Hand-over note, visit to the regional grid operator

The customer is a public utility that runs outdoor substations and buys by open tender. They want a wheeled inspection robot to take over the daily walk-round: read dials, find hot joints, and do both from the same spots every day. The framework is for 200 robots a year. Bids above about €45,000 will lose, so we need to build one for under €25,000, with no more than €60,000 for tooling.

**Site.** Gravel, concrete paths and trench covers with 30 mm ledges. Ramps reach 25°, and the robot must also park on them. Gates leave 0.7 m to drive through. Passages between bays are 1.1 m wide, and it must turn round in them. It works outdoors all year in a temperate climate, in rain, dust and sun: IP55.

**Limits.** At most 1.0 m long, 1.1 m high with the cameras in any position, and 90 kg, so that two people can lift it into a van with a ramp.

**Work.** It carries a zoom camera and a thermal camera. They must look from at least 750 mm above the ground, all the way round without unwinding, and from 25° below level to 80° above. Patrol speed is 1 m/s on the flat. A patrol lasts 5 hours on a charge.

**Charging.** The sites already have 48 V docks. The robot backs in between two sprung plates that face each other, close to 290 mm apart, and are centred 235 mm above the ground.

**People.** Staff work in the same yard. The robot must stop if its front touches someone, have a stop button, and never drive forward into an open trench. A push of 100 N at camera height must not tip it.

**Our side.** We have a general machine shop with sheet metal, welding, assembly and an electronics bench. Our regular suppliers cover castings, forgings, mouldings, formed plastics, extrusions, printing, gears, springs, rubber and coatings.

# The design

## What the ramps, ledges and pushes amount to

I size the drives at the 90 kg limit. On 25° the robot needs 90 × 9.81 × sin 25° = 373 N. With 270 mm tyres that is 50 Nm in all. On a steep ramp the lower pair of wheels carries most of the weight, so I assume it does all the work: 25 Nm per wheel, for driving and for parking.

To stay upright on that ramp with a 404 mm wheelbase, the centre of mass must lie below 202 / tan 25° = 433 mm. The battery, drives and chassis therefore go low. The cameras, their mast, the lidar and light covers go high.

## Turning round in 1.1 m

Skid steering is the cheapest layout. At a grip of 0.8, however, dragging four tyres sideways takes up to 19 Nm per wheel just to turn on level ground. It would also plough the gravel every day. Steering only the front wheels could at best pivot the robot about its rear axle, which sweeps 1.3 m.

So all four wheels steer. Their axes meet at the robot's centre at atan(202/220) = 43°, and I allow 45°. Steering to 90° would also let it drive sideways, but the kingpin sits inside the wheel and the tyre would hit its own wishbones.

## Fitting a corner inside its wheel

The drive motors could sit in the chassis, with shafts to the wheels. But the battery leaves 53.5 mm on each side of the tub, and the drive is 64 mm across. It goes into the knuckle instead: a bought 200 W actuator with a 50:1 gear, rated at 28 Nm. Its 0.6 Nm brake holds 30 Nm at the wheel. Both exceed 25 Nm.

Two 80 × 100 × 10 bearings carry the hub round the motor, and the tyre's middle plane lies between their centres. The splined output floats, so the gearbox carries torque only. Knuckles are turned and milled 6061. Hubs are 7075, because their splines are cut in the aluminium. Rims are sand-cast A356, then turned, with the spokes milled out; 800 a year does not need a die.

The 52 mm steering motors do fit beside the battery. Each turns a 19.5 mm radius pinion that moves a rack under the floor. Motor torque is 18 Nm. At the worse lock the linkage moves 22.7 mm per radian, which leaves 18 × 22.7 / 19.5 = 21 Nm at the kingpin, before losses. A lower wheel on the ramp carries up to 400 N. At full grip, 35 mm from the kingpin, it asks for 0.8 × 400 × 0.035 = 11 Nm.

Racks and pinions are 42CrMo4, zinc plated because they get wet. They run in greased acetal housings.

## Springing over the ledges

On a rigid frame one wheel would hang in the air at each 30 mm ledge. Two equal, parallel 80 mm wishbones per wheel give 39 mm up and 10 mm down, and keep the kingpin upright. The track rod is nearly parallel to them and as long, so springing hardly steers the wheel.

The coil spring gives about 20 N/mm. It acts at half the wheel's travel, so the wheel feels about 5 N/mm. One wheel on a ledge then changes each wheel's load by roughly 40 N, and all four stay on the ground.

## A tub of flat plates

A welded frame would need machining afterwards to line up the wishbone pivots. I use laser-cut 6061 plates instead: 8 mm sides and floor, 10 mm ends, located by dowels. One dowel of most pairs stands in a slot, so that hole spacing may scatter. The pivot cheeks are reamed and dowelled to the sides.

The battery slides in from behind. Loading it from above would mean lifting out the electronics.

## Keeping water out of a cheap skin

The deck, a 5 mm plate, is the floor of the electronics bay. It follows the skin all round, with sponge strip on its edge. Sponge also seals the cover and the shell seams.

The skins are vacuum-formed ASA, which stands sunlight. Injection moulding would give finer detail, but steel tools for five skins up to 750 mm long would far exceed the €60,000. Forming asks for open shapes and soft corners. The sharp recesses for the drop sensors are therefore separate printed pieces, bonded in.

## Looking up, down and all round

Cameras on the deck would look from too low. A 50 mm square column lifts the tilt axis to 841 mm. A 100 N push there puts 39 Nm on the column's foot, under 5 MPa. Sheet covers hide the column and its cables but do not support the head.

The cameras sit on both sides of a central head, on one tilt shaft that meets them near the middle of their length, so they nearly balance. With 4 kg of cameras 20 mm off balance, tilting takes 0.8 Nm.

A spur or planetary drive would need a brake to hold a view. I use a worm with a 3.6° lead angle, which holds by itself, behind a 2:1 belt. The 0.4 Nm stepper gives 0.4 × 2 × 50 = 40 Nm before losses. About a third survives the worm, and less at speed, so I rate it at 6 Nm. Pan and tilt use the same drive, which halves the number of parts to design and stock. Encoders sit on the outputs, after the gear play. A slip ring in the hollow neck lets the head turn endlessly.

Camera housings are sawn from one 6063 extrusion. The head's sides are milled, because they locate the tilt bearings.

## Stopping for people and trenches

From full speed, braking at 0.25 g takes about 0.28 m. No reasonable bumper is that deep. The lidar therefore slows the robot to 0.15 m/s near an obstacle, and a 20 mm safety edge round the nose stops it from there. Two sensors look at the ground about 0.42 m ahead of that edge. If either finds no ground, the control board itself makes the drives brake, as the computer can fail, and then lets the robot only back off. The stop button and the edge act through a safety relay, which brakes on a ramp before it cuts the power. The spring brakes then close on a standing robot.

## Power and cables

A 48 V, 24 Ah battery holds 1,152 Wh, or 230 W over 5 hours. Computer, sensors, radio and safety circuits take about 70 W, which leaves 160 W for moving.

Each wheel's cable hangs in a wide loop from a deck grommet to the knuckle, with room for steering and springing. Camera leads run through the hollow tilt shaft. The charging contacts are brass, 302 mm apart over their tips, and press each dock plate back 6 mm.

## Building and servicing it

The tub comes first, with steering inside. Then follow the four corners, the deck with its electronics, the top plate, top cover and column, the head, the battery, the other skins and last the wheels. The head is built on the bench.

To change a battery, take off the tail (two screws), undo four M6 screws, unplug it and pull the handle. A wheel comes off with six M5 screws.

## Check against the brief

- **Size:** met. 852 mm long (limit 1.0 m) and 596 mm wide running straight. It is 913 mm high with the cameras level, and about 970 mm at the worst tilt (limit 1.1 m).
- **0.7 m gates:** met when driving straight. At full lock the tyres span about 730 mm, so it cannot turn on the spot inside a gate.
- **1.1 m passages:** met as drawn, with a sweep of about 0.91 m; to be worked out again with the wider safety edge and the scanner.
- **90 kg:** to be weighed. The budget is 80 kg, but a first sum of the pieces comes nearer 87.
- **1 m/s:** met; 500°/s gives 1.18 m/s.
- **25° ramps:** met on torque, more slowly than on the flat. Missed at the top, where the drop sensors take the brow for a hole and the robot stops; the cure is under trenches. Grip and centre of mass are to be tested.
- **30 mm ledges:** met on travel, 39 mm. Climbing takes 221 N × 85 mm = 19 Nm per wheel, under 28; grip is to be tested.
- **5 hours:** to be tested. What gravel, ramps, lamps and brakes take of the 160 W must be worked out.
- **Camera view:** met. The tilt axis is 841 mm high, and the windows stay above about 765 mm at the lowest tilt. Pan is endless, tilt −30° to +90°.
- **Same spots every day:** to be tested, with the reading of dials and hot joints.
- **Dock:** met on position: 234 mm high and 302 mm over the tips. A 48 V lithium iron phosphate battery needs about 55 V to fill, so the operator must say what the docks give; if it is less, the robot needs a step-up charger.
- **100 N push:** met by calculation on level ground. It gives 84 Nm, against 159 Nm to tip an 80 kg robot forwards, less what the springs give away. Missed on a 25° ramp: a downhill push tips it unless its centre of mass lies below about 180 mm, which the mast and head prevent. A longer wheelbase, or the same weight placed lower, must be worked out.
- **Stop on touch:** to be tested at the nose, and only from 0.15 m/s (down ramps it brakes more softly, so a lower speed must be worked out); missed at the front tyres, which stand out beside it without a safety edge. The robot relies on the lidar to slow it first. The safety edge must go on across both front tyres, clear of them at full lock, and the 0.91 m sweep must then be worked out again. Steered tyres reach about 365 mm from the robot's middle, and a gate leaves only 350 mm, so no fixed edge can cover them in bends; what guards them there must be worked out too. The lidar reports to the computer, which can fail unnoticed, so a safety-rated outdoor laser scanner must stop the robot through the safety relay if it nears anyone faster than 0.15 m/s, or than the lower speed down a ramp. For that the scanner needs the speed straight from two wheels, not from the computer, and the relay needs a free input; the scanner's price and weight count against the €25,000 and the 90 kg.
- **Stop button:** met, on the top cover behind the mast.
- **Trenches:** missed for a hole ahead of one wheel only, otherwise to be tested. Nothing watches the ground behind, so patrols run forwards. The two sensors look between the wheels' tracks, so a hole ahead of one wheel may go unseen. Two more must look equally far ahead in line with the front tyres, and the control board needs inputs for them, on which it must stop the robot as it does for the first two. In bends the tyres leave the sensors' lines, so the test must include a single open cover in a bend. At the brow of a 25° ramp, going up or down, the sensors' 30° line of sight falls only 5° toward the ground beyond and meets it over 3 m away, as if over a deep hole. Sensors that look down more steeply must tell a ramp from a hole there; their place, and the speed from which they still stop the robot in time, must be worked out.
- **IP55:** to be tested. I doubt the shell-bracket screws and three cables at the rear that share one split grommet. The brackets and their screws must be bedded in sealant, and the 5 mm bus cable needs a 5 mm bore, not 5.5 mm. The same test must show that no 1 mm wire reaches the computer.
- **All year outdoors:** missed in frost, when this battery must not be charged; it needs a heater. The closed bay's heat in summer sun must be worked out.
- **Cost:** not costed, nor are the forming, moulding, casting and extrusion tools summed against €60,000; both need quotes before release. Formed skins, one corner design used four times, one drive for pan and tilt, and bought actuators serve it.

One more weak spot is the steering's end stop, a dowel pressed into the rack's soft core. It is only about 3 mm from the roots of the hardened teeth, so I limit the hardening to 1.5 mm below the roots, which leaves about 1.5 mm of soft steel beside the dowel. One rack of each batch is cut open to check it.

The model that follows doesn't yet have what I ask for in this list. All of it must be in before the robot is released to drive among staff.

design.py (build123d, millimetres) builds the pieces and their assembly, and ends with product, the parts list, where each made piece names the folder of its shop programs. Its other words: bodies: what moves as one, the first standing still; joins: how the copies of a body hold; joints: a tree, each at 0 in the pose drawn; stops: copies that meet at the end of a range; loops: pins that close a linkage; couples: gears, screws, belts and cables; rolls: how it runs on the floor; springs: their two ends; cables: drawn only; order: each copy with the way it comes from, and how far; show: about six seconds of the product at work; along: threaded on before the wire is fixed; bends: pressed aside as the other moves; yearly: how many are made in a year; spec: the ratings, loads, sizes and flows of such a product; drives: what moves each axis; tools: tool points with their payload. Part 1 of 5:

FILE: design.py
"""Wheeled substation inspection robot: four sprung, steered and driven wheels, a lidar, and a pan-tilt head with a zoom and a thermal camera."""
import math
from collections import namedtuple
from contextlib import contextmanager
from functools import cache

from build123d import *

# X is the robot's left, -Y its front, Z up.

X, Y, Z = Vector(1, 0, 0), Vector(0, 1, 0), Vector(0, 0, 1)
SIDES = (1, -1)
ON_FACE = (Align.CENTER, Align.CENTER, Align.MIN)


# ---------------------------------------------------------------- Holes and outlines
PITCH = {3: 0.5, 4: 0.7, 5: 0.8, 6: 1, 8: 1.25}
CLEARANCE = {3: 3.4, 4: 4.5, 5: 5.5, 6: 6.6, 8: 9}
LEAD_IN, RUNNING, CENTRE_D = 0.5, 0.03, 2.5
GASKET_T, GASKET_GAP, FOAM_T, FOAM_GAP = 1, 0.8, 3, 2  # as cut, and as squeezed
CORD, CORD_GROOVE = 2, (2.7, 1.55)  # O-rings, and the width and depth of their grooves
PRESSURE = math.radians(20)  # of all gear teeth
EDGE_BREAK = 0.3
DOWEL_FLOAT = 1  # a dowel's room each way along its slot
Hole = namedtuple("Hole", "at along d depth kind m sink well through way", defaults=(0, 0, None, True, None))


def plain(d, points, along, depth, kind="drill"):
    return [Hole(Vector(p), along, d, depth, kind) for p in points]


def reamed(d, points, along, depth):
    return [h._replace(sink=d + 2 * EDGE_BREAK) for h in plain(d, points, along, depth, "ream")]


def dowelled(holes, gap, depth, through=False):
    """The seats that the dowels of these holes enter, gap further on."""
    return [h._replace(at=h.at + h.along * gap, depth=depth, through=through) for h in holes]


def slotted(holes, way):
    """Dowel seats that fit across and are free along a way, so that the distance between two dowels may scatter."""
    return [h._replace(kind="slot", way=way) for h in holes]


def dowel_slot(hole, depth=0, wider=0):
    width = hole.d + wider
    return (Plane(hole.at + hole.along * depth, x_dir=hole.way, z_dir=hole.along) * slot_face(width + 2 * DOWEL_FLOAT, width)).outer_wire()


def clear(m, points, along, depth, well=None):
    """Clearance holes; well is the diameter and depth of a counterbore."""
    return [Hole(Vector(p), along, CLEARANCE[m], depth, "drill", m, well=well) for p in points]


def sunk(m, points, along, depth):
    return [h._replace(sink=round(2.24 * m, 2)) for h in clear(m, points, along, depth)]


def tapped(m, points, along, depth, through=False):
    return [Hole(Vector(p), along, m, depth, "tap", m, through=through) for p in points]


def under(holes, gap, depth, through=False):
    """The threads that the screws of these holes enter, gap further on."""
    return [t for h in holes for t in tapped(h.m, [h.at + h.along * gap], h.along, depth, through)]


def moved(holes, place):
    return [h._replace(at=(place * Pos(h.at)).position, along=(Location((0, 0, 0), place.orientation) * Pos(h.along)).position) for h in holes]


def circle_of(count, diameter, z, first=45):
    return [Vector(diameter / 2, 0, z).rotate(Axis.Z, first + 360 * k / count) for k in range(count)]


def corners(x, y, z):
    return [(i * x, j * y, z) for i in SIDES for j in SIDES]


def drill(holes):
    """Takes the holes out of the piece that is being built."""
    cutters = []
    for h in holes:
        if h.kind == "slot":
            cutters.append(Solid.extrude(Face(dowel_slot(h)), h.along * (h.depth + 0.5 * h.through)))
            cutters.append(Solid.extrude_taper(Face(dowel_slot(h, 0, 2 * EDGE_BREAK)), h.along * EDGE_BREAK, 45))
            continue
        r, mouth = h.d / 2, [(h.d / 2, -0.5)]
        if h.well:
            mouth = [(h.well[0] / 2, -0.5), (h.well[0] / 2, h.well[1]), (r, h.well[1])]
        elif h.sink:
            mouth = [(h.sink / 2, -0.5), (h.sink / 2, 0), (r, h.sink / 2 - r)]
        if h.through:
            end = [(r, h.depth + 0.5), (0, h.depth + 0.5)]
        elif h.kind == "tap":
            core, deep = (h.d - PITCH[h.m]) / 2, h.depth + 2 * PITCH[h.m]
            end = [(r, h.depth), (core, h.depth), (core, deep), (0, deep + 0.6 * core)]
        else:
            end = [(r, h.depth), (0, h.depth + 0.6 * r * (h.kind == "ream"))]
        section = Face(Wire.make_polygon([(x, 0, z) for x, z in [(0, -0.5), *mouth, *end]]))
        cutters.append(Plane(h.at, z_dir=h.along) * Solid.revolve(section, 360, Axis.Z))
    add(cutters, mode=Mode.SUBTRACT)


def facing(points):
    return sum((a.cross(b) for a, b in zip(points, points[1:] + points[:1])), Vector()).normalized()


def outline(points, radius=0):
    """A face through corners (u, v) or (u, v, radius)."""
    points = points if facing([Vector(*p[:2]) for p in points]).Z > 0 else points[::-1]
    with BuildSketch() as sketch:
        Polygon(*(p[:2] for p in points), align=None)
        for r in sorted({p[2] if len(p) > 2 else radius for p in points} - {0}):
            fillet([sketch.vertices().sort_by_distance((*p[:2], 0))[0] for p in points if (p[2] if len(p) > 2 else radius) == r], r)
    return sketch.face()


def prism(points, plane, start, end, radius=0):
    """An outline on a plane, run from start to end along that plane's normal."""
    return Solid.extrude(plane.offset(start) * outline(points, radius), plane.z_dir * (end - start))


def drafted(points, plane, start, end, radius=0):
    """As prism, narrowing by half a degree toward its end."""
    narrowing = abs(end - start) * math.tan(math.radians(0.5))
    return Solid.make_loft([(plane.offset(at) * outline(grown(points, -by), radius - by)).outer_wire() for at, by in ((start, 0), (end, narrowing))], ruled=True)


def slot_face(length, width):
    with BuildSketch() as slot:
        SlotOverall(length, width)
    return slot.face()


def oblong(u0, u1, v0, v1):
    return [(u0, v0), (u1, v0), (u1, v1), (u0, v1)]


def mirrored(half):
    return half + [(-p[0], *p[1:]) for p in reversed(half) if p[0]]


def grown(points, by):
    """The corners of an outline that is wider all round."""
    pts = [Vector(*p[:2]) for p in points]
    out = [(b - a).normalized().cross(facing(pts)) for a, b in zip(pts, pts[1:] + pts[:1])]
    return [tuple(p + (out[i - 1] + out[i]) * (by / (1 + out[i - 1].dot(out[i]))))[:2] for i, p in enumerate(pts)]


def eased(points, radius):
    """The corners of an outline, with a radius on those that point inward."""
    pts = [Vector(*p) for p in points]
    return [(*p, radius * ((b - a).cross(c - b).dot(facing(pts)) < -1e-6)) for p, a, b, c in zip(points, pts[-1:] + pts, pts, pts[1:] + pts[:1])]


def half_section(profile):
    """Corners (radius, z) of a turned profile that is given as (diameter, z) or (diameter, z, chamfer)."""
    pts, out = [Vector(p[0] / 2, p[1]) for p in profile], []
    for i, p in enumerate(profile):
        ends = (pts[i - 1], pts[(i + 1) % len(pts)])
        out += [pts[i] + (q - pts[i]).normalized() * p[2] for q in ends] if len(p) > 2 else [pts[i]]
    return [(p.X, p.Y) for p in out]


def turn(profile, mode=Mode.ADD):
    revolve(Plane.XZ * outline(half_section(profile)), Axis.Z, mode=mode)


def turned(profile, holes=()):
    with BuildPart() as piece:
        turn(profile)
        if holes:
            drill(holes)
    return piece.part


def ring(bore, outside, low, high, edge=0.3):
    return [(bore, low, edge), (outside, low, edge), (outside, high, edge), (bore, high, edge)]


def centre_hole(z, inward):
    """The profile's corners round a 60 degree centre, from the axis outward."""
    return [(0, z + inward * CENTRE_D / 2 * math.sqrt(3)), (CENTRE_D, z)]


def plate(points, plane, start, end, holes=(), windows=(), radius=0):
    with BuildPart() as piece:
        extrude(plane.offset(start) * outline(points, radius), end - start, dir=plane.z_dir)
        for window, corner in windows:
            extrude(plane.offset(start) * outline(window, corner), end - start, dir=plane.z_dir, mode=Mode.SUBTRACT)
        if holes:
            drill(holes)
    return piece.part


Strip = namedtuple("Strip", "line thickness width")
bend_radius = lambda thickness: thickness * (1 if thickness < 5 else 1.5)


def bent(strip, holes, openings=()):
    """A strip along Y whose middle follows a line in XZ."""
    pts, t = [Vector(*p) for p in strip.line], strip.thickness
    out = [(b - a).normalized().cross(Z) for a, b in zip(pts, pts[1:])]
    sides = []
    for way in SIDES:
        edge = [(*tuple(pts[0] + out[0] * (way * t / 2))[:2], 0)]
        for p, a, b in zip(pts[1:], out, out[1:]):
            edge.append((*tuple(p + (a + b) * (way * t / 2 / (1 + a.dot(b))))[:2], bend_radius(t) + t * (a.cross(b).Z * way > 0)))
        sides += (edge + [(*tuple(pts[-1] + out[-1] * (way * t / 2))[:2], 0)])[::way]
    with BuildPart() as piece:
        extrude(Plane.XZ * outline(sides), strip.width / 2, both=True)
        for opening in openings:
            extrude(opening, 2 * t, both=True, mode=Mode.SUBTRACT)
        drill(holes)
    return piece.part


def keyway(bore, width, depth, low, high, mode=Mode.SUBTRACT):
    add(prism(oblong(0, bore / 2 + depth, -width / 2, width / 2), Plane.XY, low, high), mode=mode)


def half_tooth(module, teeth, backlash, r):
    """Half the angle that an involute tooth takes at radius r."""
    pitch_r = teeth * module / 2
    involute = lambda r: math.tan(angle := math.acos(min(1, pitch_r * math.cos(PRESSURE) / r))) - angle
    return math.degrees((math.pi * module / 2 - backlash) / (2 * pitch_r) + involute(pitch_r) - involute(r))


def pointing(at, z_dir, x_dir=None):
    return Plane(Vector(at), x_dir=x_dir, z_dir=z_dir).location


# ---------------------------------------------------------------- Skin: sizes
WALL, COVER_WALL, SEAM, BLEND = 3, 4, 1, 9
NOSE_SEAM_Y, TAIL_SEAM_Y = -300, 278
BELT_Z, KEEL_Z, TOP_Z, SHOULDER_LEAN = 385, 200, 458, 0.5
# Each line runs round the left half from nose to tail; the right half is its mirror image.
BELT_PLAN = [(70, -430), (120, -411), (203, -328), (211, -174), (190, -88), (190, 60), (211, 112), (201, 303), (133, 388), (65, 406)]
KEEL_PLAN = [(70, -376), (98, -364), (149, -320), (157, -174), (150, -88), (150, 60), (157, 112), (148, 296), (100, 348), (65, 360)]


def shoulder(corner, z):
    """A corner of the belt line, carried up the sloping shoulder to height z."""
    return (*grown(mirrored(BELT_PLAN), -SHOULDER_LEAN * (z - BELT_Z))[corner], z)


def skin_corner(corner, z):
    """A corner of the skin at height z, under or over the belt line."""
    keel, belt = Vector(*KEEL_PLAN[corner], KEEL_Z), Vector(*BELT_PLAN[corner], BELT_Z)
    return shoulder(corner, z) if z > BELT_Z else tuple(keel + (belt - keel) * ((z - KEEL_Z) / (BELT_Z - KEEL_Z)))


def on_shoulder(facet, y, z):
    a, b = Vector(skin_corner(facet, z)), Vector(skin_corner(facet + 1, z))
    return tuple(a + (b - a) * ((y - a.Y) / (b.Y - a.Y)))


KEEL_LINE = [(x, y, KEEL_Z) for x, y in KEEL_PLAN]
BELT_LINE = [(x, y, BELT_Z) for x, y in BELT_PLAN]
BROW_LINE = [(70, -417, 403), (116, -401, 403), on_shoulder(2, -317, 402), shoulder(3, 404)]
SHELF_LINE = [(70, -376, 414), (110, -367, 413), on_shoulder(2, -310, 408), shoulder(3, 414)]
EDGE_LINE = [(70, -369, 424), (108, -360, 423), on_shoulder(2, -304, 413), *(shoulder(k, z) for k, z in enumerate((423, 439, 441, 433, 429, 434, 436), 3))]
# The top cover: a flat middle, a crown, and a double crease down to the side facets.
FLAT_LINE = [(x, y, TOP_Z) for x, y in ((30, -292), (54, -284), (76, -250), (78, -170), (78, -85), (78, 55), (78, 114), (76, 270), (58, 304), (34, 312))]
CREASE_LINE = [(60, -345, 443), (96, -337, 442), (100, -284, 452), (100, -175, 456), (100, -83, 457), (100, 53, 457), (100, 114, 457), (100, 278, 456), (92, 338, 451), (52, 352, 452)]
FACET_LINE = [(64, -354, 438), (101, -346, 437), (111, -288, 446), (116, -176, 449), (118, -82, 451), (118, 52, 452), (118, 114, 451), (114, 280, 451), (101, 346, 447), (57, 361, 448)]
COVER_LIP, COVER_RIM = 5, 6.5
# The sill as seen from the side (y, z), and the lower edges of nose and tail as seen from ahead (x, z).
SILL = [(NOSE_SEAM_Y + SEAM, 292), (-282, 307), (-150, 307), (-84, 256), (88, 256), (118, 297), (166, 307), (256, 304), (TAIL_SEAM_Y, 297)]
CHIN = [(128, 240), (166, 266), (176, 292), (220, 292)]
TAIL_HEM = [(146, 268), (176, 297), (220, 297)]
NOSE_LEAN = (BELT_PLAN[0][1] - KEEL_PLAN[0][1]) / (BELT_Z - KEEL_Z)
PANEL_DEPTH, WAIST_LAND = 6, 160.5  # a side shell stands on the lands of its waist while it is trimmed
POCKET_MOUTH = [(74, -440, 366), (158, -374, 362), (180, -342, 274), (136, -370, 248), (84, -406, 252)]
POCKET_FLOOR = [(88, -396, 336), (128, -372, 336), (144, -346, 282), (122, -354, 264), (94, -374, 266)]
POCKET_EDGE, POCKET_R = [(80, 357), (116, 367), (149, 360), (153, 280), (127, 255), (89, 256)], 8
SENSOR_WINDOW = [(93, 326), (112, 326), (128, 288), (112, 270), (99, 270)]
HEADLAMP = [(99, 389), (171, 389), (188, 408), (171, 408), (160, 398), (98, 398)]
SLOTS, SLOT_Y, SLOT_PITCH, SLOT_W, SLOT_Z, SLOT_SLANT = 5, -74, 19, 9, (399, 429), 16
TRIM_R, SLOT_R, WINDOW_R, LENS_PROUD, LENS_FLANGE, LENS_PLAY, GLUE = 11, 3.1, 4.1, 0.8, 2, 0.3, 0.1
PANE_T, SEAM_FOAM = 2, 1.6
SEAM_YS = {"Nose": NOSE_SEAM_Y + SEAM - SEAM_FOAM / 2, "Tail": TAIL_SEAM_Y + SEAM_FOAM / 2}
COVER_SEAL = [(0.8, -0.4), (3.2, -0.4), (3.2, 4.2), (0.8, 2.6)]  # its section, inward and up from the shells' edge
ANTENNA_AT, ANTENNA_LEAN, ANTENNA_HOLE = (140, 268, 454), 15, 12.5
LIDAR_Y, LIDAR_D, PEDESTAL_SPIGOT, PEDESTAL_PCD, STOP_Y, STOP_HOLE = -212, 109, 116, 131, 268, 22.5
SHELL_SCREW_Z, NOSE_SCREW_X, NOSE_SCREW_Z, TAIL_SCREW_X = 400, 47, (370, 276), 40
MAST_WELL = oblong(-44, 44, -45, 58)  # the opening for the mast's foot
PEDESTAL_POINTS = [p + Y * LIDAR_Y for p in circle_of(4, PEDESTAL_PCD, 0)]
PLINTH_POINTS = [Vector(side * 51, 40, 0) for side in SIDES]


# ---------------------------------------------------------------- Skin: surfaces
def both_halves(line):
    return [Vector(p) for p in mirrored(line)]


def run_on(line_a, line_b, z):
    """The line that the faces from a through b reach at height z."""
    return [tuple(Vector(a) + (Vector(b) - Vector(a)) * ((z - a[2]) / (b[2] - a[2]))) for a, b in zip(line_a, line_b)]


def blended(points, blend):
    """A closed line through the points with its corners blended."""
    n, edges = len(points), []
    toward = lambda i, j: points[i] + (points[j % n] - points[i]).normalized() * min(blend, 0.4 * (points[j % n] - points[i]).length)
    for i in range(n):
        edges += [Edge.make_bezier(toward(i, i - 1), points[i], toward(i, i + 1)), Edge.make_line(toward(i, i + 1), toward((i + 1) % n, i))]
    return Wire(edges)


def sunk_point(normals, depth):
    """The step that takes a corner to the given depth under all the faces that meet there."""
    step = sum(normals, Vector()).normalized() * -depth
    for _ in range(30):
        step -= sum((m * (m.dot(step) + depth) for m in normals), Vector()) / len(normals)
    return step


def faceted(rings, depth=0, blend=BLEND, closed=False):
    """A solid lofted through closed lines, depth under their faces; the first end stays in its plane, and so does the last unless it is closed."""
    n, last = len(rings[0]), len(rings) - 1
    way = 1 if facing(rings[0]).dot(sum(rings[-1], Vector()) - sum(rings[0], Vector())) > 0 else -1
    normal = {(k, i): facing([rings[k][i], rings[k][(i + 1) % n], rings[k + 1][(i + 1) % n], rings[k + 1][i]]) * way for k in range(last) for i in range(n)}
    wires = []
    for k, line in enumerate(rings):
        lid, points = facing(line) * way, []
        for i, p in enumerate(line):
            normals = [normal[j, m % n] for j in (k - 1, k) for m in (i - 1, i) if 0 <= j < last]
            step = sunk_point(normals + [lid] * (closed and k == last), depth)
            if k in (0, last):
                edge = rings[1 if k == 0 else k - 1][i] - p
                step += edge * ((-depth * (closed and k == last) - step.dot(lid)) / edge.dot(lid))
            points.append(p + step)
        wires.append(blended(points, blend))
    return Solid.make_loft(wires, ruled=True)


def softened(rings, k, by=2.5):
    """The crease along line k, broken by a narrow facet."""
    return rings[:k] + [[p + (q - p).normalized() * by for p, q in zip(rings[k], rings[j])] for j in (k - 1, k + 1)] + rings[k + 1:]


@cache
def hull(depth=0):
    return faceted(softened([both_halves(line) for line in (KEEL_LINE, BELT_LINE, run_on(BELT_LINE, EDGE_LINE, TOP_Z))], 1), depth)


@cache
def bare_nose(depth=0):
    lines = [KEEL_LINE[:4], BELT_LINE[:4], BROW_LINE, SHELF_LINE, run_on(SHELF_LINE, EDGE_LINE[:4], 448)]
    return faceted(softened([both_halves(line) for line in lines], 1), depth)


def nose_y(z, depth=0):
    return BELT_PLAN[0][1] + NOSE_LEAN * (z - BELT_Z) + depth * math.hypot(1, NOSE_LEAN)


def flattened(points):
    pts = [Vector(p) for p in points]
    m, middle = facing(pts), sum(pts, Vector()) / len(pts)
    return [p - m * m.dot(p - middle) for p in pts]


@cache
def nose(depth=0):
    """The nose with its sunk panel."""
    panel = [[Vector(x, nose_y(z, deep), z) for x, z in oblong(-w, w, low, high)] for w, low, high, deep in ((128, 150, 374, -12), (100, 170, 346, PANEL_DEPTH))]
    with BuildPart() as body:
        add(bare_nose(depth))
        add(faceted(panel, -depth, closed=True), mode=Mode.SUBTRACT)
    return body.part


def antenna_plane(side):
    x, y, z = ANTENNA_AT
    return Plane((side * x, y, z), x_dir=X, z_dir=Z.rotate(Axis.X, -ANTENNA_LEAN))


@cache
def crown(depth=0):
    """The top cover's form, with a boss for each antenna."""
    edge = both_halves(EDGE_LINE)
    lip = [(x, y, p.Z + COVER_RIM + 3.5) for (x, y), p in zip(grown(cover_outline(), -COVER_LIP), edge)]
    rim = [(p.X, p.Y, p.Z + COVER_RIM) for p in edge]
    rings = [[Vector(p) for p in line] for line in (run_on(lip, rim, 404), lip)] + [both_halves(line) for line in (FACET_LINE, CREASE_LINE, FLAT_LINE)]
    with BuildPart() as body:
        add(faceted(softened(rings, 1), depth, closed=True))
        for side in SIDES:
            boss = [(0, -26), (42 - depth * math.sqrt(2), -26), (16 - depth * (math.sqrt(2) - 1), -depth, 10 - depth), (0, -depth)]
            add(antenna_plane(side) * Solid.revolve(Plane.XZ * outline(boss), 360, Axis.Z))
    return body.part


def slot_outlines(by=0):
    low, high = SLOT_Z
    return [grown([(y + SLOT_SLANT, low), (y + SLOT_SLANT + SLOT_W, low), (y + SLOT_W, high), (y, high)], by) for y in (SLOT_Y + k * SLOT_PITCH for k in range(SLOTS))]


def side_outline():
    return eased(SILL + [(TAIL_SEAM_Y, EDGE_LINE[7][2])] + [(y, z) for _, y, z in EDGE_LINE[6:2:-1]] + [(SILL[0][0], EDGE_LINE[2][2])], TRIM_R)


def nose_outline():
    return eased(mirrored(CHIN + [(220, EDGE_LINE[2][2])] + [(x, z) for x, _, z in EDGE_LINE[2::-1]]), TRIM_R)


def tail_outline():
    return eased(mirrored(TAIL_HEM + [(220, EDGE_LINE[7][2])] + [(x, z) for x, _, z in EDGE_LINE[7:]]), TRIM_R)


def cover_outline():
    return mirrored([(x, y) for x, y, _ in EDGE_LINE])


def nose_windows():
    return [[(side * x, z, r) for x, z in window] for window, r in ((POCKET_EDGE, POCKET_R), (HEADLAMP, WINDOW_R)) for side in SIDES]


def shell_seats():
    """Where a screw holds a shell: a place on the outer face, with X level and outward. Three on each side, then two on the tail."""
    seats = []
    for side in SIDES:
        for facet, y in ((2, -281), (3, -152), (6, 172)):
            (x0, y0), (x1, y1) = BELT_PLAN[facet:facet + 2]
            seats.append(pointing((side * on_shoulder(facet, y, SHELL_SCREW_Z)[0], y, SHELL_SCREW_Z), Z, Vector(side * (y1 - y0), x0 - x1, 0)))
    return seats + [pointing((side * TAIL_SCREW_X, shoulder(9, SHELL_SCREW_Z)[1], SHELL_SCREW_Z), Z, Y) for side in SIDES]


SHOULDER_IN, NOSE_IN = Vector(-1, 0, -SHOULDER_LEAN).normalized(), Vector(0, 1, -NOSE_LEAN).normalized()
SHELL_SEATS = shell_seats()
SHELL_HOLES = [h for seat in SHELL_SEATS for h in moved(clear(4, [(0, 0, 0)], SHOULDER_IN, WALL), seat)]
NOSE_HOLES = [h for z, deep in zip(NOSE_SCREW_Z, (0, PANEL_DEPTH)) for h in clear(4, [(side * NOSE_SCREW_X, nose_y(z, deep), z) for side in SIDES], NOSE_IN, WALL)]
COVER_HOLES = clear(4, [p + Z * TOP_Z for p in PEDESTAL_POINTS + PLINTH_POINTS], -Z, COVER_WALL)
ANTENNA_HOLES = [h for side in SIDES for h in plain(ANTENNA_HOLE, [antenna_plane(side).origin], -antenna_plane(side).z_dir, COVER_WALL)]
COVER_ROUNDS = [(LIDAR_Y, PEDESTAL_SPIGOT + 1), (STOP_Y, STOP_HOLE)]


# ---------------------------------------------------------------- Skin: pieces
def side_shell(side):
    with BuildPart() as shell:
        add(hull())
        add(hull(WALL), mode=Mode.SUBTRACT)
        add(prism(side_outline(), Plane.YZ, side * WAIST_LAND, side * 230), mode=Mode.INTERSECT)
        add([prism(slot, Plane.YZ, side * 120, side * 230, SLOT_R) for slot in slot_outlines()], mode=Mode.SUBTRACT)
        drill([h for h in SHELL_HOLES[:6] if h.at.X * side > 0])
    return shell.part


def make_left_shell():
    return side_shell(1)


def make_right_shell():
    return side_shell(-1)


def make_nose():
    with BuildPart() as shell:
        add(nose())
        add(nose(WALL), mode=Mode.SUBTRACT)
        add(prism(nose_outline(), Plane.XZ, -NOSE_SEAM_Y, 450), mode=Mode.INTERSECT)
        add([prism(window, Plane.XZ, 290, 450) for window in nose_windows()], mode=Mode.SUBTRACT)
        drill(NOSE_HOLES)
    return shell.part


def make_tail():
    with BuildPart() as shell:
        add(hull())
        add(hull(WALL), mode=Mode.SUBTRACT)
        add(prism(tail_outline(), Plane.XZ, -TAIL_SEAM_Y - SEAM, -450), mode=Mode.INTERSECT)
        drill(SHELL_HOLES[6:])
    return shell.part


def make_top_cover():
    with BuildPart() as cover:
        add(crown())
        add(crown(COVER_WALL), mode=Mode.SUBTRACT)
        add(prism(cover_outline(), Plane.XY, 406, 480, 20), mode=Mode.INTERSECT)
        add(prism(MAST_WELL, Plane.XY, 440, 480, 7), mode=Mode.SUBTRACT)
        for y, d in COVER_ROUNDS:
            with Locations((0, y, TOP_Z)):
                Cylinder(d / 2, 20, mode=Mode.SUBTRACT)
        drill(COVER_HOLES + ANTENNA_HOLES)
    return cover.part


def sensor_pocket(side):  # a piece of its own, as drawn sheet takes no such sharp ridges
    """The recess that a drop sensor looks out of; its flange is bonded to the inside of the nose."""
    edge = [(side * x, z) for x, z in POCKET_EDGE]
    recess = lambda depth: faceted([flattened([(side * x, y, z) for x, y, z in line]) for line in (POCKET_MOUTH, POCKET_FLOOR)], -depth, 6, closed=True)
    with BuildPart() as flange:
        add(prism(grown(edge, 4), Plane.XZ, 304, 450, POCKET_R + 4))
        add(nose(WALL + GLUE), mode=Mode.INTERSECT)
    with BuildPart() as behind:
        add(nose(WALL + LENS_FLANGE))
        add(recess(WALL), mode=Mode.SUBTRACT)
    with BuildPart() as pocket:
        add(prism(grown(edge, -LENS_PLAY), Plane.XZ, 304, 450, POCKET_R - LENS_PLAY))
        add(nose(), mode=Mode.INTERSECT)
        add(flange.part)
        add(behind.part, mode=Mode.SUBTRACT)
        add(recess(0), mode=Mode.SUBTRACT)
        add(prism([(side * x, z) for x, z in SENSOR_WINDOW], Plane.XZ, 304, 450, WINDOW_R), mode=Mode.SUBTRACT)
    return pocket.part


def make_left_sensor_pocket():
    return sensor_pocket(1)


def make_right_sensor_pocket():
    return sensor_pocket(-1)


def pane_plane(side):
    """The floor of a sensor pocket; the right one faces inward, so that the same pane fits both."""
    floor = flattened(POCKET_FLOOR)
    normal = facing(floor) * -math.copysign(1, facing(floor).Y)
    origin, along, out = (Vector(side * v.X, v.Y, v.Z) for v in (floor[0] + normal * (GLUE + PANE_T * (side < 0)), normal.cross(Z), normal))
    return Plane(origin, x_dir=along, z_dir=out * side)


def make_sensor_pane():
    plane = pane_plane(1)
    edge = [tuple(plane.to_local_coords(plane.intersect(Axis((x, 0, z), Y))))[:2] for x, z in grown(SENSOR_WINDOW, 2.5)]
    return plate(edge, Plane.XY, 0, PANE_T, radius=WINDOW_R + 2)


def make_cover_seal():
    """A sponge strip under the cover's rim, which the shells' upper edges press."""
    lines = [blended([Vector(x, y, p.Z + rise) for (x, y), p in zip(grown(cover_outline(), -inset), both_halves(EDGE_LINE))], BLEND) for inset, rise in COVER_SEAL]
    with BuildPart() as seal:
        add(Solid(Shell([face for pair in zip(lines, lines[1:] + lines[:1]) for face in Shell.make_loft(pair, ruled=True).faces()])).fix())
    return seal.part


def seam_seal(facet, y, top):
    """A sponge strip on a side shell's upright edge; the origin is under its middle, on the robot's centre line."""
    line = lambda inset: [(on_shoulder(facet, y, z)[0] - inset, z) for z in (DECK_TOP, BELT_Z, top)]
    return plate(line(0.8) + line(WALL + 1)[::-1], Plane.XZ, -SEAM_FOAM / 2, SEAM_FOAM / 2)


def make_nose_seal():
    return seam_seal(2, SEAM_YS["Nose"], EDGE_LINE[2][2])


def make_tail_seal():
    return seam_seal(6, SEAM_YS["Tail"], EDGE_LINE[7][2])


# A lens is moulded hollow, with an LED bar across its open back
LED_LENGTHS, LED_W, LED_T, LED_PAD, LENS_WALL = {"LED module": 64, "Long LED module": 88}, 16, 2, 1.5, 2
LED_H, LED_FIN = 16, 1.5
HEADLAMP_DEPTH, SIDE_LAMP_DEPTH = (304, 425), (158, 188)
HEADLAMP_HOLLOW, HOLLOW_R, GATE_TAB = HEADLAMP[:2] + [(185, 405), (168, 405)] + HEADLAMP[4:], 2.7, oblong(150, 156, 381, 385)


def headlamp_seat(side):
    """The flat pad behind a headlamp lens, with Z inward."""
    a, b, c, d = (Vector(side * x, y, z) for x, y, z in (BELT_LINE[1], BELT_LINE[2], BROW_LINE[2], BROW_LINE[1]))
    inward, low, high = facing([a, b, c, d]) * -side, a + (b - a) * 0.35, d + (c - d) * 0.35
    return Plane(low + (high - low) * 0.68 + inward * (WALL + LENS_FLANGE + LED_PAD), x_dir=inward.cross(Z), z_dir=inward)


def side_lamp_seat(side):
    inward, z = Vector(side * SHOULDER_IN.X, 0, SHOULDER_IN.Z), sum(SLOT_Z) / 2
    y = SLOT_Y + ((SLOTS - 1) * SLOT_PITCH + SLOT_W + SLOT_SLANT) / 2
    return Plane(Vector(side * on_shoulder(4, 0, z)[0], y, z) + inward * (WALL + LENS_FLANGE), x_dir=Y, z_dir=inward)


def make_led_module(name):
    """Its back is an aluminium channel, whose two fins keep the lens cool; the leads leave between them."""
    with BuildPart() as module:
        Box(LED_LENGTHS[name], LED_W, LED_H, align=ON_FACE)
        with Locations((0, 0, LED_T)):
            Box(LED_LENGTHS[name], LED_W - 2 * LED_FIN, LED_H, align=ON_FACE, mode=Mode.SUBTRACT)
    return module.part


def headlamp_hollow(side):
    """Its floor meets the walls in a radius of half the wall, so the acrylic has no notch."""
    bar = grown([(side * x, z) for x, z in HEADLAMP_HOLLOW], LENS_PLAY - LENS_WALL)
    with BuildPart() as hollow:
        add(drafted(bar, Plane.XZ, *HEADLAMP_DEPTH, HOLLOW_R))
        add(bare_nose(LENS_WALL - LENS_PROUD), mode=Mode.INTERSECT)
        floor = [edge for face in hollow.faces() if face.normal_at().Y < -0.1 for edge in face.edges()]
        fillet([edge for edge in floor if floor.count(edge) == 1], LENS_WALL / 2)
    return hollow.part


def headlamp_lens(side):
    """A bar that fills the nose's slot, with a flange under it that is bonded to the inside."""
    slot, seat = [(side * x, z) for x, z in HEADLAMP], headlamp_seat(side)
    with BuildPart() as flange:
        add(drafted([(x, z - 3.5) for x, z in grown(slot, 3)], Plane.XZ, *HEADLAMP_DEPTH, WINDOW_R))
        add(prism([(side * x, z) for x, z in GATE_TAB], Plane.XZ, *HEADLAMP_DEPTH))
        add(bare_nose(WALL + GLUE), mode=Mode.INTERSECT)
    with BuildPart() as pad:
        add(drafted(oblong(seat.origin.X - 24, seat.origin.X + 24, HEADLAMP[0][1] - 1.5, HEADLAMP[-1][1] - 0.8), Plane.XZ, *HEADLAMP_DEPTH[::-1], 2))
        add(prism(oblong(-60, 60, -20, 20), seat, -LED_PAD - 1.1, 0), mode=Mode.INTERSECT)
        add(bare_nose(WALL + 5 * GLUE), mode=Mode.INTERSECT)
    with BuildPart() as lens:
        add(drafted(grown(slot, -LENS_PLAY / 2), Plane.XZ, *HEADLAMP_DEPTH, WINDOW_R - LENS_PLAY / 2))
        add(bare_nose(-LENS_PROUD), mode=Mode.INTERSECT)
        add(flange.part)
        add(bare_nose(WALL + LENS_FLANGE), mode=Mode.SUBTRACT)
        add(pad.part)
        add(headlamp_hollow(side), mode=Mode.SUBTRACT)
    return lens.part


def make_left_headlamp_lens():
    return headlamp_lens(1)


def make_right_headlamp_lens():
    return headlamp_lens(-1)


def waist_slab(side, near, far, beyond=0):
    """A slice behind the slots, between two depths under the skin."""
    low, high = SLOT_Z[0] - 6 - beyond, SLOT_Z[1] + 4 + beyond
    section = [(side * (on_shoulder(4, 0, SLOT_Z[0])[0] - SHOULDER_LEAN * (z - SLOT_Z[0]) - deep * math.hypot(1, SHOULDER_LEAN)), z) for z, deep in ((low, near), (high, near), (high, far), (low, far))]
    return prism(section, Plane.XZ, -SLOT_Y + 4 + beyond, -SLOT_Y - SLOTS * SLOT_PITCH - SLOT_SLANT - beyond)


def side_ribs(side, inset, depth):
    ribs = [drafted(slot, Plane.YZ, *(side * x for x in SIDE_LAMP_DEPTH), SLOT_R - inset) for slot in slot_outlines(-inset)]
    return [rib & waist_slab(side, depth, WALL + LENS_FLANGE) for rib in ribs]


side_hollows = lambda side: side_ribs(side, LENS_PLAY + LENS_WALL, LENS_WALL - LENS_PROUD)


def side_lens(side):
    """A plate behind the waist, with a rib for each slot."""
    with BuildPart() as lens:
        add(waist_slab(side, WALL + GLUE, WALL + LENS_FLANGE))
        add(side_ribs(side, LENS_PLAY, -LENS_PROUD))
        add(side_hollows(side), mode=Mode.SUBTRACT)
    return lens.part


def make_left_side_lens():
    return side_lens(1)


def make_right_side_lens():
    return side_lens(-1)


BUMPER_Z, BUMPER_NOSE = (208, 226, 242), -426
BUMPER_FOOT = [(74, BUMPER_NOSE), (102, -423), (152, -372), (158, -340)]
BUMPER_TOP = [(70, -392), (104, -386), (146, -358), (146, -341)]
BUMPER_BAY = [(96, -362), (138, -330), (138, -300)]
BUMPER_WING = [(-376, 212), (-346, 212), (-312, 258), (-320, 267), (-376, 232)]
WING_X, WING_R, SHELF, SHELF_Z = (147, 164), 3, oblong(-60, 60, -370, -330), 220
# The safety edge wraps both corners and leads the nose by 16. The lidar slows the robot to 0.15 m/s near an obstacle; the edge then takes 4 to switch and 9 to stop it.
EDGE_DEPTH, EDGE_WALL, EDGE_END = 20, 2, 0.88
SHELF_T, SLEEVE_D, BACKING_T, EDGE_CABLE = SHELF_Z - BUMPER_Z[0], 8, 3, Vector(20, BUMPER_NOSE, 211)
CABLE_GROOVE, GROOVE_TOP = oblong(EDGE_CABLE.X - 2.5, EDGE_CABLE.X + 2.5, BUMPER_NOSE - 1, -329), EDGE_CABLE.Z + 2.5
BUMPER_HOLES = clear(5, [(x, y, BUMPER_Z[0] - BACKING_T) for x, y in ((-45, -340), (0, -352), (45, -340))], Z, BACKING_T + SHELF_T)
BACKING = mirrored([(74, -421), (100, -418), (148, -369), (150, -346), (124, -346), (96, -367), (58, -367), (58, -330)])
BUMPER_POCKETS = [oblong(2, 56, -416, -385), [(61, -416), (98, -414), (104, -377), (61, -385)], [(105, -409), (144, -369), (141, -346), (110, -368)]]


def bumper_hollows():
    """Pockets between the ribs, and a groove for the safety edge's cable."""
    low, mid, _ = BUMPER_Z
    return [*(prism([(side * x, y) for x, y in pocket], Plane.XY, low - 1, mid - 2, 4) for pocket in BUMPER_POCKETS for side in SIDES),
            prism(CABLE_GROOVE, Plane.XY, low - 1, GROOVE_TOP)]


def make_bumper():
    low, mid, high = BUMPER_Z
    rings = [both_halves([(x, y, z) for x, y in plan]) for plan, z in ((grown(mirrored(BUMPER_FOOT), 0)[:4], low), (BUMPER_FOOT, mid), (BUMPER_TOP, high))]
    with BuildPart() as shell_room:
        add(prism(mirrored([(x, z - SEAM) for x, z in CHIN] + [(220, 300)]), Plane.XZ, 290, 450))
        add(bare_nose(-SEAM), mode=Mode.INTERSECT)
    with BuildPart() as bumper:
        add(faceted(rings, blend=5))
        for side in SIDES:
            add(prism(BUMPER_WING, Plane.YZ, side * WING_X[0], side * WING_X[1], WING_R))
        add(prism(mirrored(BUMPER_BAY), Plane.XY, low - 1, 280), mode=Mode.SUBTRACT)
        add(prism(oblong(-64, 64, -380, -350), Plane.XY, SHELF_Z, 280), mode=Mode.SUBTRACT)
        add(prism(SHELF, Plane.XY, SHELF_Z - SHELF_T, SHELF_Z, 6))
        add(shell_room.part, mode=Mode.SUBTRACT)
        add(bumper_hollows(), mode=Mode.SUBTRACT)
        drill([h._replace(d=SLEEVE_D - 0.3) for h in BUMPER_HOLES])
    return bumper.part


def make_bumper_plate():
    """It carries the rubber, which stands out beyond it all round the front."""
    return plate(BACKING, Plane.XY, BUMPER_Z[0] - BACKING_T, BUMPER_Z[0], BUMPER_HOLES, radius=5)


def make_bumper_sleeve():
    return turned(ring(5.3, SLEEVE_D, 0, SHELF_T))


def make_safety_edge():
    """A hollow profile with closed ends."""
    corner, back = (Vector(p) for p in BUMPER_FOOT[1:3])
    line = [Vector(x, y, sum(BUMPER_Z[:2]) / 2) for x, y in mirrored([tuple(corner + (back - corner) * EDGE_END)[:2], *BUMPER_FOOT[1::-1]])]
    with BuildPart() as edge:
        for wall, mode in ((0, Mode.ADD), (EDGE_WALL, Mode.SUBTRACT)):
            ends = [a + (b - a).normalized() * wall for a, b in ((line[0], line[1]), (line[-1], line[-2]))]
            with BuildLine(mode=Mode.PRIVATE) as path:
                FilletPolyline(ends[0], *line[1:-1], ends[1], radius=8)
            half = (BUMPER_Z[1] - BUMPER_Z[0]) / 2 - wall
            section = [(wall, -half, 0), (EDGE_DEPTH - wall, -half, 7 - wall), (EDGE_DEPTH - wall, half, 7 - wall), (wall, half, 0)]
            sweep(Plane(ends[0], x_dir=Z.cross(line[1] - line[0]), z_dir=line[1] - line[0]) * outline(section), path.wire(), mode=mode)
    return edge.part


PLINTH_T, PLINTH_R, PLINTH_HALF, PLINTH_END = 3, 76, 63, 142
PLINTH_Z = TOP_Z + GASKET_GAP
PLINTH_TOP, LIDAR_AT = PLINTH_Z + PLINTH_T, Pos(0, LIDAR_Y, PLINTH_Z)
PLINTH_HOLES = sunk(4, [p + Z * PLINTH_TOP for p in PLINTH_POINTS], -Z, PLINTH_T)


def plinth_sheet(low, thickness, inset, holes):
    with BuildPart() as sheet:
        with BuildSketch(Plane.XY.offset(low)):
            add(outline(mirrored([(PLINTH_HALF, LIDAR_Y, 0), (PLINTH_HALF, PLINTH_END - 26, 20), (PLINTH_HALF - 22, PLINTH_END, 20)])))
            with Locations((0, LIDAR_Y)):
                Circle(PLINTH_R)
                Circle(PEDESTAL_SPIGOT / 2 + 0.5 - inset[0], mode=Mode.SUBTRACT)
            add(outline(grown(MAST_WELL, -inset[1]), 7 - inset[1]), mode=Mode.SUBTRACT)
        extrude(amount=thickness)
        drill(holes)
    return sheet.part


def make_plinth():
    return plinth_sheet(PLINTH_Z, PLINTH_T, (0, 0), PLINTH_HOLES + clear(4, [p + Z * PLINTH_TOP for p in PEDESTAL_POINTS], -Z, PLINTH_T))


def make_plinth_gasket():
    """It seals the cover's screws, and its lips grip the pedestal's spigot and the mast's foot."""
    low = TOP_Z - (GASKET_T - GASKET_GAP) / 2
    return plinth_sheet(low, GASKET_T, (0.7, 1.2), clear(4, [p + Z * low for p in PEDESTAL_POINTS + PLINTH_POINTS], Z, GASKET_T))


# The pedestal's and the lidar's origin is the middle of the lidar's base.
PEDESTAL_H, PEDESTAL_FLOOR, LIDAR_H, LIDAR_WINDOW = 14, 4.4, 80, (15, 55)
PEDESTAL = [(16, -PEDESTAL_FLOOR), (PEDESTAL_SPIGOT, -PEDESTAL_FLOOR, LEAD_IN), (PEDESTAL_SPIGOT, PLINTH_T), (2 * PLINTH_R - 2, PLINTH_T), (2 * PLINTH_R - 2, PLINTH_T + 1),
            (LIDAR_D + 5, PEDESTAL_H), (LIDAR_D + 0.6, PEDESTAL_H, LEAD_IN), (LIDAR_D + 0.6, 0), (16, 0)]
LIDAR_HOLES = sunk(4, circle_of(4, 88, -PEDESTAL_FLOOR, 0), Z, PEDESTAL_FLOOR)
PEDESTAL_HOLES = clear(4, circle_of(4, PEDESTAL_PCD, PEDESTAL_H), -Z, PEDESTAL_H - PLINTH_T, well=(8, 8.5))
PEDESTAL_DOWELS, LIDAR_RING = reamed(4, [(side * 28, 0, 0) for side in SIDES], -Z, PEDESTAL_FLOOR), 98  # an O-ring under the lidar's rim
PEDESTAL_SEATS = PEDESTAL_DOWELS[:1] + slotted(PEDESTAL_DOWELS[1:], X)


def make_lidar_pedestal():
    (width, depth), middle = CORD_GROOVE, LIDAR_RING + CORD
    with BuildPart() as pedestal:
        turn(PEDESTAL)
        turn(oblong(middle - width, middle + width, -depth, 0), Mode.SUBTRACT)
        drill(LIDAR_HOLES + PEDESTAL_HOLES + PEDESTAL_SEATS)
    return pedestal.part


def make_lidar():
    low, high = LIDAR_WINDOW
    return turned([(0, -6), (12, -6), (12, 0), (LIDAR_D, 0, 1), (LIDAR_D, low), (LIDAR_D - 6, low), (LIDAR_D - 6, high), (LIDAR_D, high), (LIDAR_D, LIDAR_H, 1.5), (0, LIDAR_H)],
                  under(LIDAR_HOLES, PEDESTAL_FLOOR, 8))


def make_lidar_window():
    return turned(ring(LIDAR_D - 6, LIDAR_D - 0.6, *LIDAR_WINDOW))


STOP_THREAD, STOP_NUT_ROOM = 13, 36


def make_stop_switch():
    """A 22 mm panel switch; the contact block lies under the cover."""
    return turned([(0, -48), (21, -48, 1), (21, -STOP_THREAD), (22, -STOP_THREAD), (22, 0), (38, 0), (38, 1.5), (26, 2.5), (24, 9), (0, 9)])


def make_stop_knob():
    return turned([(0, 9), (19, 9), (21, 15), (24, 22), (24, 28, 2), (0, 28)])


def hex_nut(bore, flats, height):
    with BuildPart() as nut:
        with BuildSketch():
            RegularPolygon(flats / 2, 6, major_radius=False)
            Circle(bore / 2, mode=Mode.SUBTRACT)
        extrude(amount=height)
    return nut.part


def make_stop_nut():
    return hex_nut(22, 27, 5)


def make_antenna_nut():
    return hex_nut(12, 15, 3)


ANTENNA_L, ANTENNA_COILS = 216, (62, 118)


def make_antenna():
    coils = [p for z in ANTENNA_COILS for k in range(4) for p in ((2.6, z + 4 * k), (8, z + 4 * k + 0.6), (8, z + 4 * k + 2.2), (2.6, z + 4 * k + 2.8))]
    with BuildPart() as antenna:
        turn([(0, -12), (12, -12, LEAD_IN), (12, 0), (24, 0), (24, 4), (18, 6), (14, 20), (8, 24), (6, 42), (2.6, 44), *coils, (2.6, ANTENNA_L), (0, ANTENNA_L)])
        with Locations((0, 0, ANTENNA_L)):
            Sphere(4)
    return antenna.part


# ---------------------------------------------------------------- Corner: sizes
# A corner's origin is where the kingpin crosses the wheel's axis; X is outward. Its sizes along Y count toward the robot's middle.
TYRE_D, TYRE_W, TYRE_X = 270, 82, 35
KINGPIN_X, AXLE_Y, AXLE_Z = 220, 202, TYRE_D / 2
STEER_RANGE, DROOP, BUMP = 45, 8, 29
ARM_L, ARM_ANGLE, ARM_T, PIN_D, BUSH_D = 80, 27, 18, 8, 10
PIVOT_X, PIVOT_Z = -24, 62  # the arms' outer pins
EYE_HALF, FORK_HALF, TONGUE_HALF, CHEEK_IN, CHEEK_T, FLANGE, END_PLAY = 20, 16, 8, 21, 8, 1, 0.1
CHEEK_OUT, EYE_PLAY, CLIP_PLAY = CHEEK_IN + CHEEK_T, 0.3, 0.5  # room for the scatter of plate and coat
LUG_AT, DAMPER_EYE = 43, 11
DAMPER_Y = -CHEEK_OUT - DAMPER_EYE / 2
STEER_ARM, BALL_Z, BALL_D, STUD_H = 42, -60, 13, 13


def arm_point(level, distance, lift=0):
    """A point on the lower (-1) or upper (1) arm, measured from its inner pin."""
    inner = Vector(PIVOT_X, 0, level * PIVOT_Z) - X.rotate(Axis.Y, ARM_ANGLE) * ARM_L
    return inner + X.rotate(Axis.Y, ARM_ANGLE - lift) * distance


DAMPER_TOP = Vector(-86, 0, 119)
damper_length = lambda lift: (DAMPER_TOP - arm_point(-1, LUG_AT, lift)).length
DAMPER_L = damper_length(0)
SPRING_TOP, SPRING_L, SPRING_D, SPRING_WIRE, SPRING_COILS, SPRING_FREE = 54, 78, 33, 4.3, 7, 91


# ---------------------------------------------------------------- Corner: wishbones
UPPER_ARM_HOLES = reamed(BUSH_D, [(0, -EYE_HALF + EYE_PLAY, 0)], Y, 2 * EYE_HALF) + reamed(PIN_D, [(ARM_L, -FORK_HALF, 0)], Y, 2 * FORK_HALF)
LOWER_ARM_HOLES = UPPER_ARM_HOLES + reamed(PIN_D, [(LUG_AT, -CHEEK_OUT, 0)], Y, 2 * CHEEK_OUT - DAMPER_EYE)
ARM_FLUTE, FLUTE_R, FLUTE_DEPTH, ARM_END_R = oblong(17, 57, -6.5, 6.5), 4.5, 3, 8


def arm_outline(lower):
    r, eye, slot = ARM_T / 2, EYE_HALF - EYE_PLAY, TONGUE_HALF + FLANGE
    flank = lambda y: [(r, math.copysign(eye, y), 4), (r + 7, math.copysign(FORK_HALF, y), 8)] + (
        [(LUG_AT - 17, math.copysign(FORK_HALF, y), 8), (LUG_AT - 8, y, 3), (LUG_AT + 8, y, 3), (LUG_AT + 17, math.copysign(FORK_HALF, y), 8)] if lower else [])
    return [(-r, -eye), *flank(-CHEEK_OUT), (ARM_L + r, -FORK_HALF), (ARM_L + r, -slot), (ARM_L - 18, -slot, 4.5), (ARM_L - 18, slot, 4.5), (ARM_L + r, slot), (ARM_L + r, FORK_HALF),
            *flank(CHEEK_OUT - DAMPER_EYE)[::-1], (-r, eye)]


def wishbone(lower):
    with BuildPart() as arm:
        extrude(outline(arm_outline(lower)), ARM_T / 2, both=True)
        with BuildSketch(Plane.XZ):
            with Locations((ARM_L / 2, 0)):
                RectangleRounded(ARM_L + ARM_T, ARM_T, ARM_END_R)
        extrude(amount=2 * CHEEK_OUT, both=True, mode=Mode.INTERSECT)
        for side in SIDES:
            add(prism(ARM_FLUTE, Plane.XY, side * (ARM_T / 2 - FLUTE_DEPTH), side * ARM_T, FLUTE_R), mode=Mode.SUBTRACT)
        drill(LOWER_ARM_HOLES if lower else UPPER_ARM_HOLES)
    return arm.part


def make_upper_wishbone():
    return wishbone(False)


def make_lower_wishbone():
    return wishbone(True)


TRUNNION_R = 16
BEARINGS = {"F6901": (12, 24, 6), "6816": (80, 100, 10), "6806": (30, 42, 7), "F698": (8, 19, 6)}
RACE_FLANGES, RACE_FLANGE_T = {"F6901": 26.5, "F698": 22}, 1.5
GRIP, SEAT_GRIP, BUSH_GRIP, SEAL_GRIP = 0.01, 0.02, 0.06, 0.25  # interference of bearings on shafts and in housings, of bushes, and of a seal's rubber jacket
TRUNNION_SEAT, TRUNNION_RECESS = BEARINGS["F6901"][1] - SEAT_GRIP, RACE_FLANGES["F6901"] + 0.5
TRUNNION_HOLES = reamed(BUSH_D, [(PIVOT_X, -TONGUE_HALF + END_PLAY, 0)], Y, 2 * TONGUE_HALF)


def make_trunnion():
    seat, half = TRUNNION_SEAT, TONGUE_HALF - END_PLAY
    with BuildPart() as trunnion:
        with BuildSketch() as plan:
            Circle(TRUNNION_R)
            add(outline(oblong(PIVOT_X - ARM_T / 2, 0, -half, half)))
            fillet([v for v in plan.vertices() if -TRUNNION_R < v.X < 0], 3.5)
        extrude(amount=ARM_T / 2, both=True)
        top, floor = ARM_T / 2, ARM_T / 2 - RACE_FLANGE_T
        mouth = [(TRUNNION_RECESS, top), (TRUNNION_RECESS, floor), (seat + 0.6, floor), (seat, floor - 0.3)]
        turn([(0, top), *mouth, *((d, -z) for d, z in mouth[::-1]), (0, -top)], Mode.SUBTRACT)
        drill(TRUNNION_HOLES)
    return trunnion.part


def make_pivot_bush():
    return turned([(PIN_D + RUNNING, FLANGE), (15, FLANGE), (15, 0), (BUSH_D + BUSH_GRIP, 0), (BUSH_D + BUSH_GRIP, -7, 0.3), (PIN_D + RUNNING, -7)])


CLIP_GROOVE, CLIP_T = 6, 0.7  # DIN 6799, size 6
PIN_GRIPS = {"Outer pin": 2 * FORK_HALF, "Inner pin": 2 * CHEEK_OUT, "Damper pin": 2 * CHEEK_OUT + DAMPER_EYE}

def pin_profile(name):
    d, grip = PIN_D - RUNNING, PIN_GRIPS[name] + CLIP_PLAY
    return [(0, -2), (12, -2, LEAD_IN), (12, 0), (d, 0), (d, grip), (CLIP_GROOVE, grip), (CLIP_GROOVE, grip + CLIP_T + 0.05), (d, grip + CLIP_T + 0.05), (d, grip + 3, LEAD_IN), *centre_hole(grip + 3, -1)[::-1]]


def make_outer_pin():
    return turned(pin_profile("Outer pin"))


def make_inner_pin():
    return turned(pin_profile("Inner pin"))


def make_damper_pin():
    return turned(pin_profile("Damper pin"))


# ---------------------------------------------------------------- Corner: damper; its origin is the top eye, and Z runs down it
DAMPER_TUBE_END, DAMPER_GLAND = 104, 98


def damper_eye(z):
    with Locations((0, 0, z)):
        Cylinder(8.5, DAMPER_EYE - 2 * END_PLAY, rotation=(90, 0, 0))
        Cylinder(PIN_D / 2 + RUNNING, DAMPER_EYE, rotation=(90, 0, 0), mode=Mode.SUBTRACT)


def make_damper_body():
    with BuildPart() as body:
        turn([(0, 5), (8, 5), (8, SPRING_TOP - 13), (30, SPRING_TOP - 13, 1.5), (30, SPRING_TOP), (22, SPRING_TOP), (22, SPRING_TOP + 5), (18, SPRING_TOP + 7), (18, DAMPER_TUBE_END, 1),
              (8.1, DAMPER_TUBE_END), (8.1, DAMPER_GLAND), (14.1, DAMPER_GLAND), (14.1, SPRING_TOP + 4), (0, SPRING_TOP + 4)])
        damper_eye(0)
    return body.part


def make_damper_rod():
    """Its piston ends the droop, and its buffer the bump."""
    piston, buffer, seat = DAMPER_GLAND - (damper_length(-DROOP) - DAMPER_L), DAMPER_TUBE_END + DAMPER_L - damper_length(BUMP), SPRING_TOP + SPRING_L
    with BuildPart() as rod:
        turn([(0, piston - 6), (14, piston - 6), (14, piston), (8, piston), (8, buffer), (22, buffer, 1), (22, seat), (9, seat), (9, seat + 3), (15, seat + 3), (15, seat + 6, 1), (9, seat + 6), (9, DAMPER_L - 5), (0, DAMPER_L - 5)])
        damper_eye(DAMPER_L)
    return rod.part


def make_spring_seat():
    """A slotted collar; it goes in from the side once the spring is on."""
    with BuildPart() as seat:
        turn(ring(9.1, 31, SPRING_TOP + SPRING_L, SPRING_TOP + SPRING_L + 3))
        add(prism(oblong(0, 20, -4.55, 4.55), Plane.XY, 0, DAMPER_L), mode=Mode.SUBTRACT)
    return seat.part


def make_coil_spring():
    with BuildPart() as spring:
        Cylinder(SPRING_D / 2, SPRING_L, align=ON_FACE)
        Cylinder(SPRING_D / 2 - SPRING_WIRE, SPRING_L, align=ON_FACE, mode=Mode.SUBTRACT)
    return spring.part


# ---------------------------------------------------------------- Corner: knuckle and hub; Z is the wheel's axis, outward, and Y is up
# The wheel drive is one can: 37 of two-stage gear, 26 of frameless motor, 18 of brake and 10 of encoder.
MOTOR_D, MOTOR_FACE, MOTOR_TAIL, MOTOR_PILOT, TAIL_D, TAIL_STEP = 64, 49, -42, 40, 56, -22  # size 60 planetary flange
SPLINES, SPLINE_ROOT, SPLINE_D, SPLINE_W, SPLINE_FLOAT = 6, 18, 22, 5, 0.3  # ISO 14, 6 x 18 x 22; it bears on its flanks and floats in the bore
KNUCKLE_HALF, KNUCKLE_FLAT, KNUCKLE_BACK, KNUCKLE_FRONT = 49, 47, -9, 16
SEAL_LAND, SEAL_SEAT, HUB_D, BEARING_IN, BEARING_OUT, CLAMP_T = 85, 95, 120, 26, 54, 4.5
HUB_BORE, HUB_BEARING_D, HUB_BEARING_W = BEARINGS["6816"]
HUB_SEAT, HUB_SHOULDER = HUB_BEARING_D - 0.025, 94  # N7, for bearings of C3 clearance; the retainer clamps the outer rings as well, so they can't creep when the hub is warm
HUB_FACE, HUB_PILOT, WHEEL_FACE, RETAINER_BACK, RETAINER_FACE = 68, 30, 78, 18, 24.5
KINGPIN_D, KINGPIN_PILOT = BEARINGS["F6901"][0], 3
KNUCKLE_OUTLINE = mirrored([(KNUCKLE_HALF, -KNUCKLE_FLAT), (KNUCKLE_HALF, 20), (22, KNUCKLE_FLAT)])
KNUCKLE_BLANK = 135
KNUCKLE = [(MOTOR_D + 1, KNUCKLE_BACK, LEAD_IN), (KNUCKLE_BLANK, KNUCKLE_BACK), (KNUCKLE_BLANK, KNUCKLE_FRONT), (SEAL_LAND, KNUCKLE_FRONT), (SEAL_LAND, BEARING_IN, LEAD_IN), (HUB_BORE + GRIP, BEARING_IN),
           (HUB_BORE + GRIP, BEARING_OUT - 0.2, 1), (MOTOR_PILOT + 0.05, BEARING_OUT - 0.2), (MOTOR_PILOT + 0.05, MOTOR_FACE, LEAD_IN), (MOTOR_D + 1, MOTOR_FACE)]
MOTOR_HOLES = sunk(5, circle_of(4, 52, BEARING_OUT + CLAMP_T), -Z, CLAMP_T)
MOTOR_THREADS, OUTLET = under(MOTOR_HOLES, BEARING_OUT + CLAMP_T - MOTOR_FACE, 8), Vector(38, 0, (MOTOR_TAIL + TAIL_STEP) / 2)
KNUCKLE_HOLES = clear(5, circle_of(4, 52, BEARING_OUT - 0.2), -Z, BEARING_OUT - 0.2 - MOTOR_FACE)
KINGPIN_HOLES = [Hole(Y * (side * KNUCKLE_FLAT), Y * -side, 8, KNUCKLE_FLAT - MOTOR_D / 2, "tap", 8, well=(KINGPIN_D, KINGPIN_PILOT)) for side in SIDES]
STUD_HOLES = tapped(6, [(side * STEER_ARM, -KNUCKLE_FLAT, 0) for side in SIDES], Y, 11)


def make_knuckle():
    with BuildPart() as knuckle:
        turn(KNUCKLE)
        add(prism(KNUCKLE_OUTLINE, Plane.XY, KNUCKLE_BACK, BEARING_OUT, 2), mode=Mode.INTERSECT)
        drill(KNUCKLE_HOLES + KINGPIN_HOLES + STUD_HOLES)
    return knuckle.part


COLLAR = PIVOT_Z - ARM_T / 2 - KNUCKLE_FLAT
KINGPIN = [(8.5, -KINGPIN_PILOT + 0.2), (KINGPIN_D - 0.02, -KINGPIN_PILOT + 0.2, 0.3), (KINGPIN_D - 0.02, 0), (15, 0), (15, COLLAR), (KINGPIN_D + GRIP, COLLAR),
           (KINGPIN_D + GRIP, COLLAR + ARM_T, 0.3), (8.5, COLLAR + ARM_T)]


def make_kingpin():
    return turned(KINGPIN)


RETAINER_HOLES = sunk(4, circle_of(4, 109, RETAINER_BACK, 0), Z, RETAINER_FACE - RETAINER_BACK)
WHEEL_HOLES = clear(5, circle_of(6, 48, WHEEL_FACE, 30), -Z, WHEEL_FACE - HUB_FACE, well=(9.5, 5))
HUB_FLOOR = BEARING_OUT + CLAMP_T + 1
HUB = [(HUB_SEAT, RETAINER_FACE, LEAD_IN), (HUB_D, RETAINER_FACE, LEAD_IN), (HUB_D, HUB_FACE - 14), (HUB_D - 20, HUB_FACE - 2), (64, HUB_FACE - 2), (64, HUB_FACE), (HUB_PILOT - RUNNING, HUB_FACE),
       (HUB_PILOT - RUNNING, HUB_FACE + 5, LEAD_IN), (SPLINE_ROOT, HUB_FACE + 5), (SPLINE_ROOT, HUB_FLOOR, LEAD_IN), (HUB_SHOULDER, HUB_FLOOR), (HUB_SHOULDER, BEARING_OUT), (HUB_SEAT, BEARING_OUT)]
HUB_HOLES = under(RETAINER_HOLES, RETAINER_FACE - RETAINER_BACK, 11) + under(WHEEL_HOLES, WHEEL_FACE - HUB_FACE, HUB_FACE - HUB_FLOOR, True)
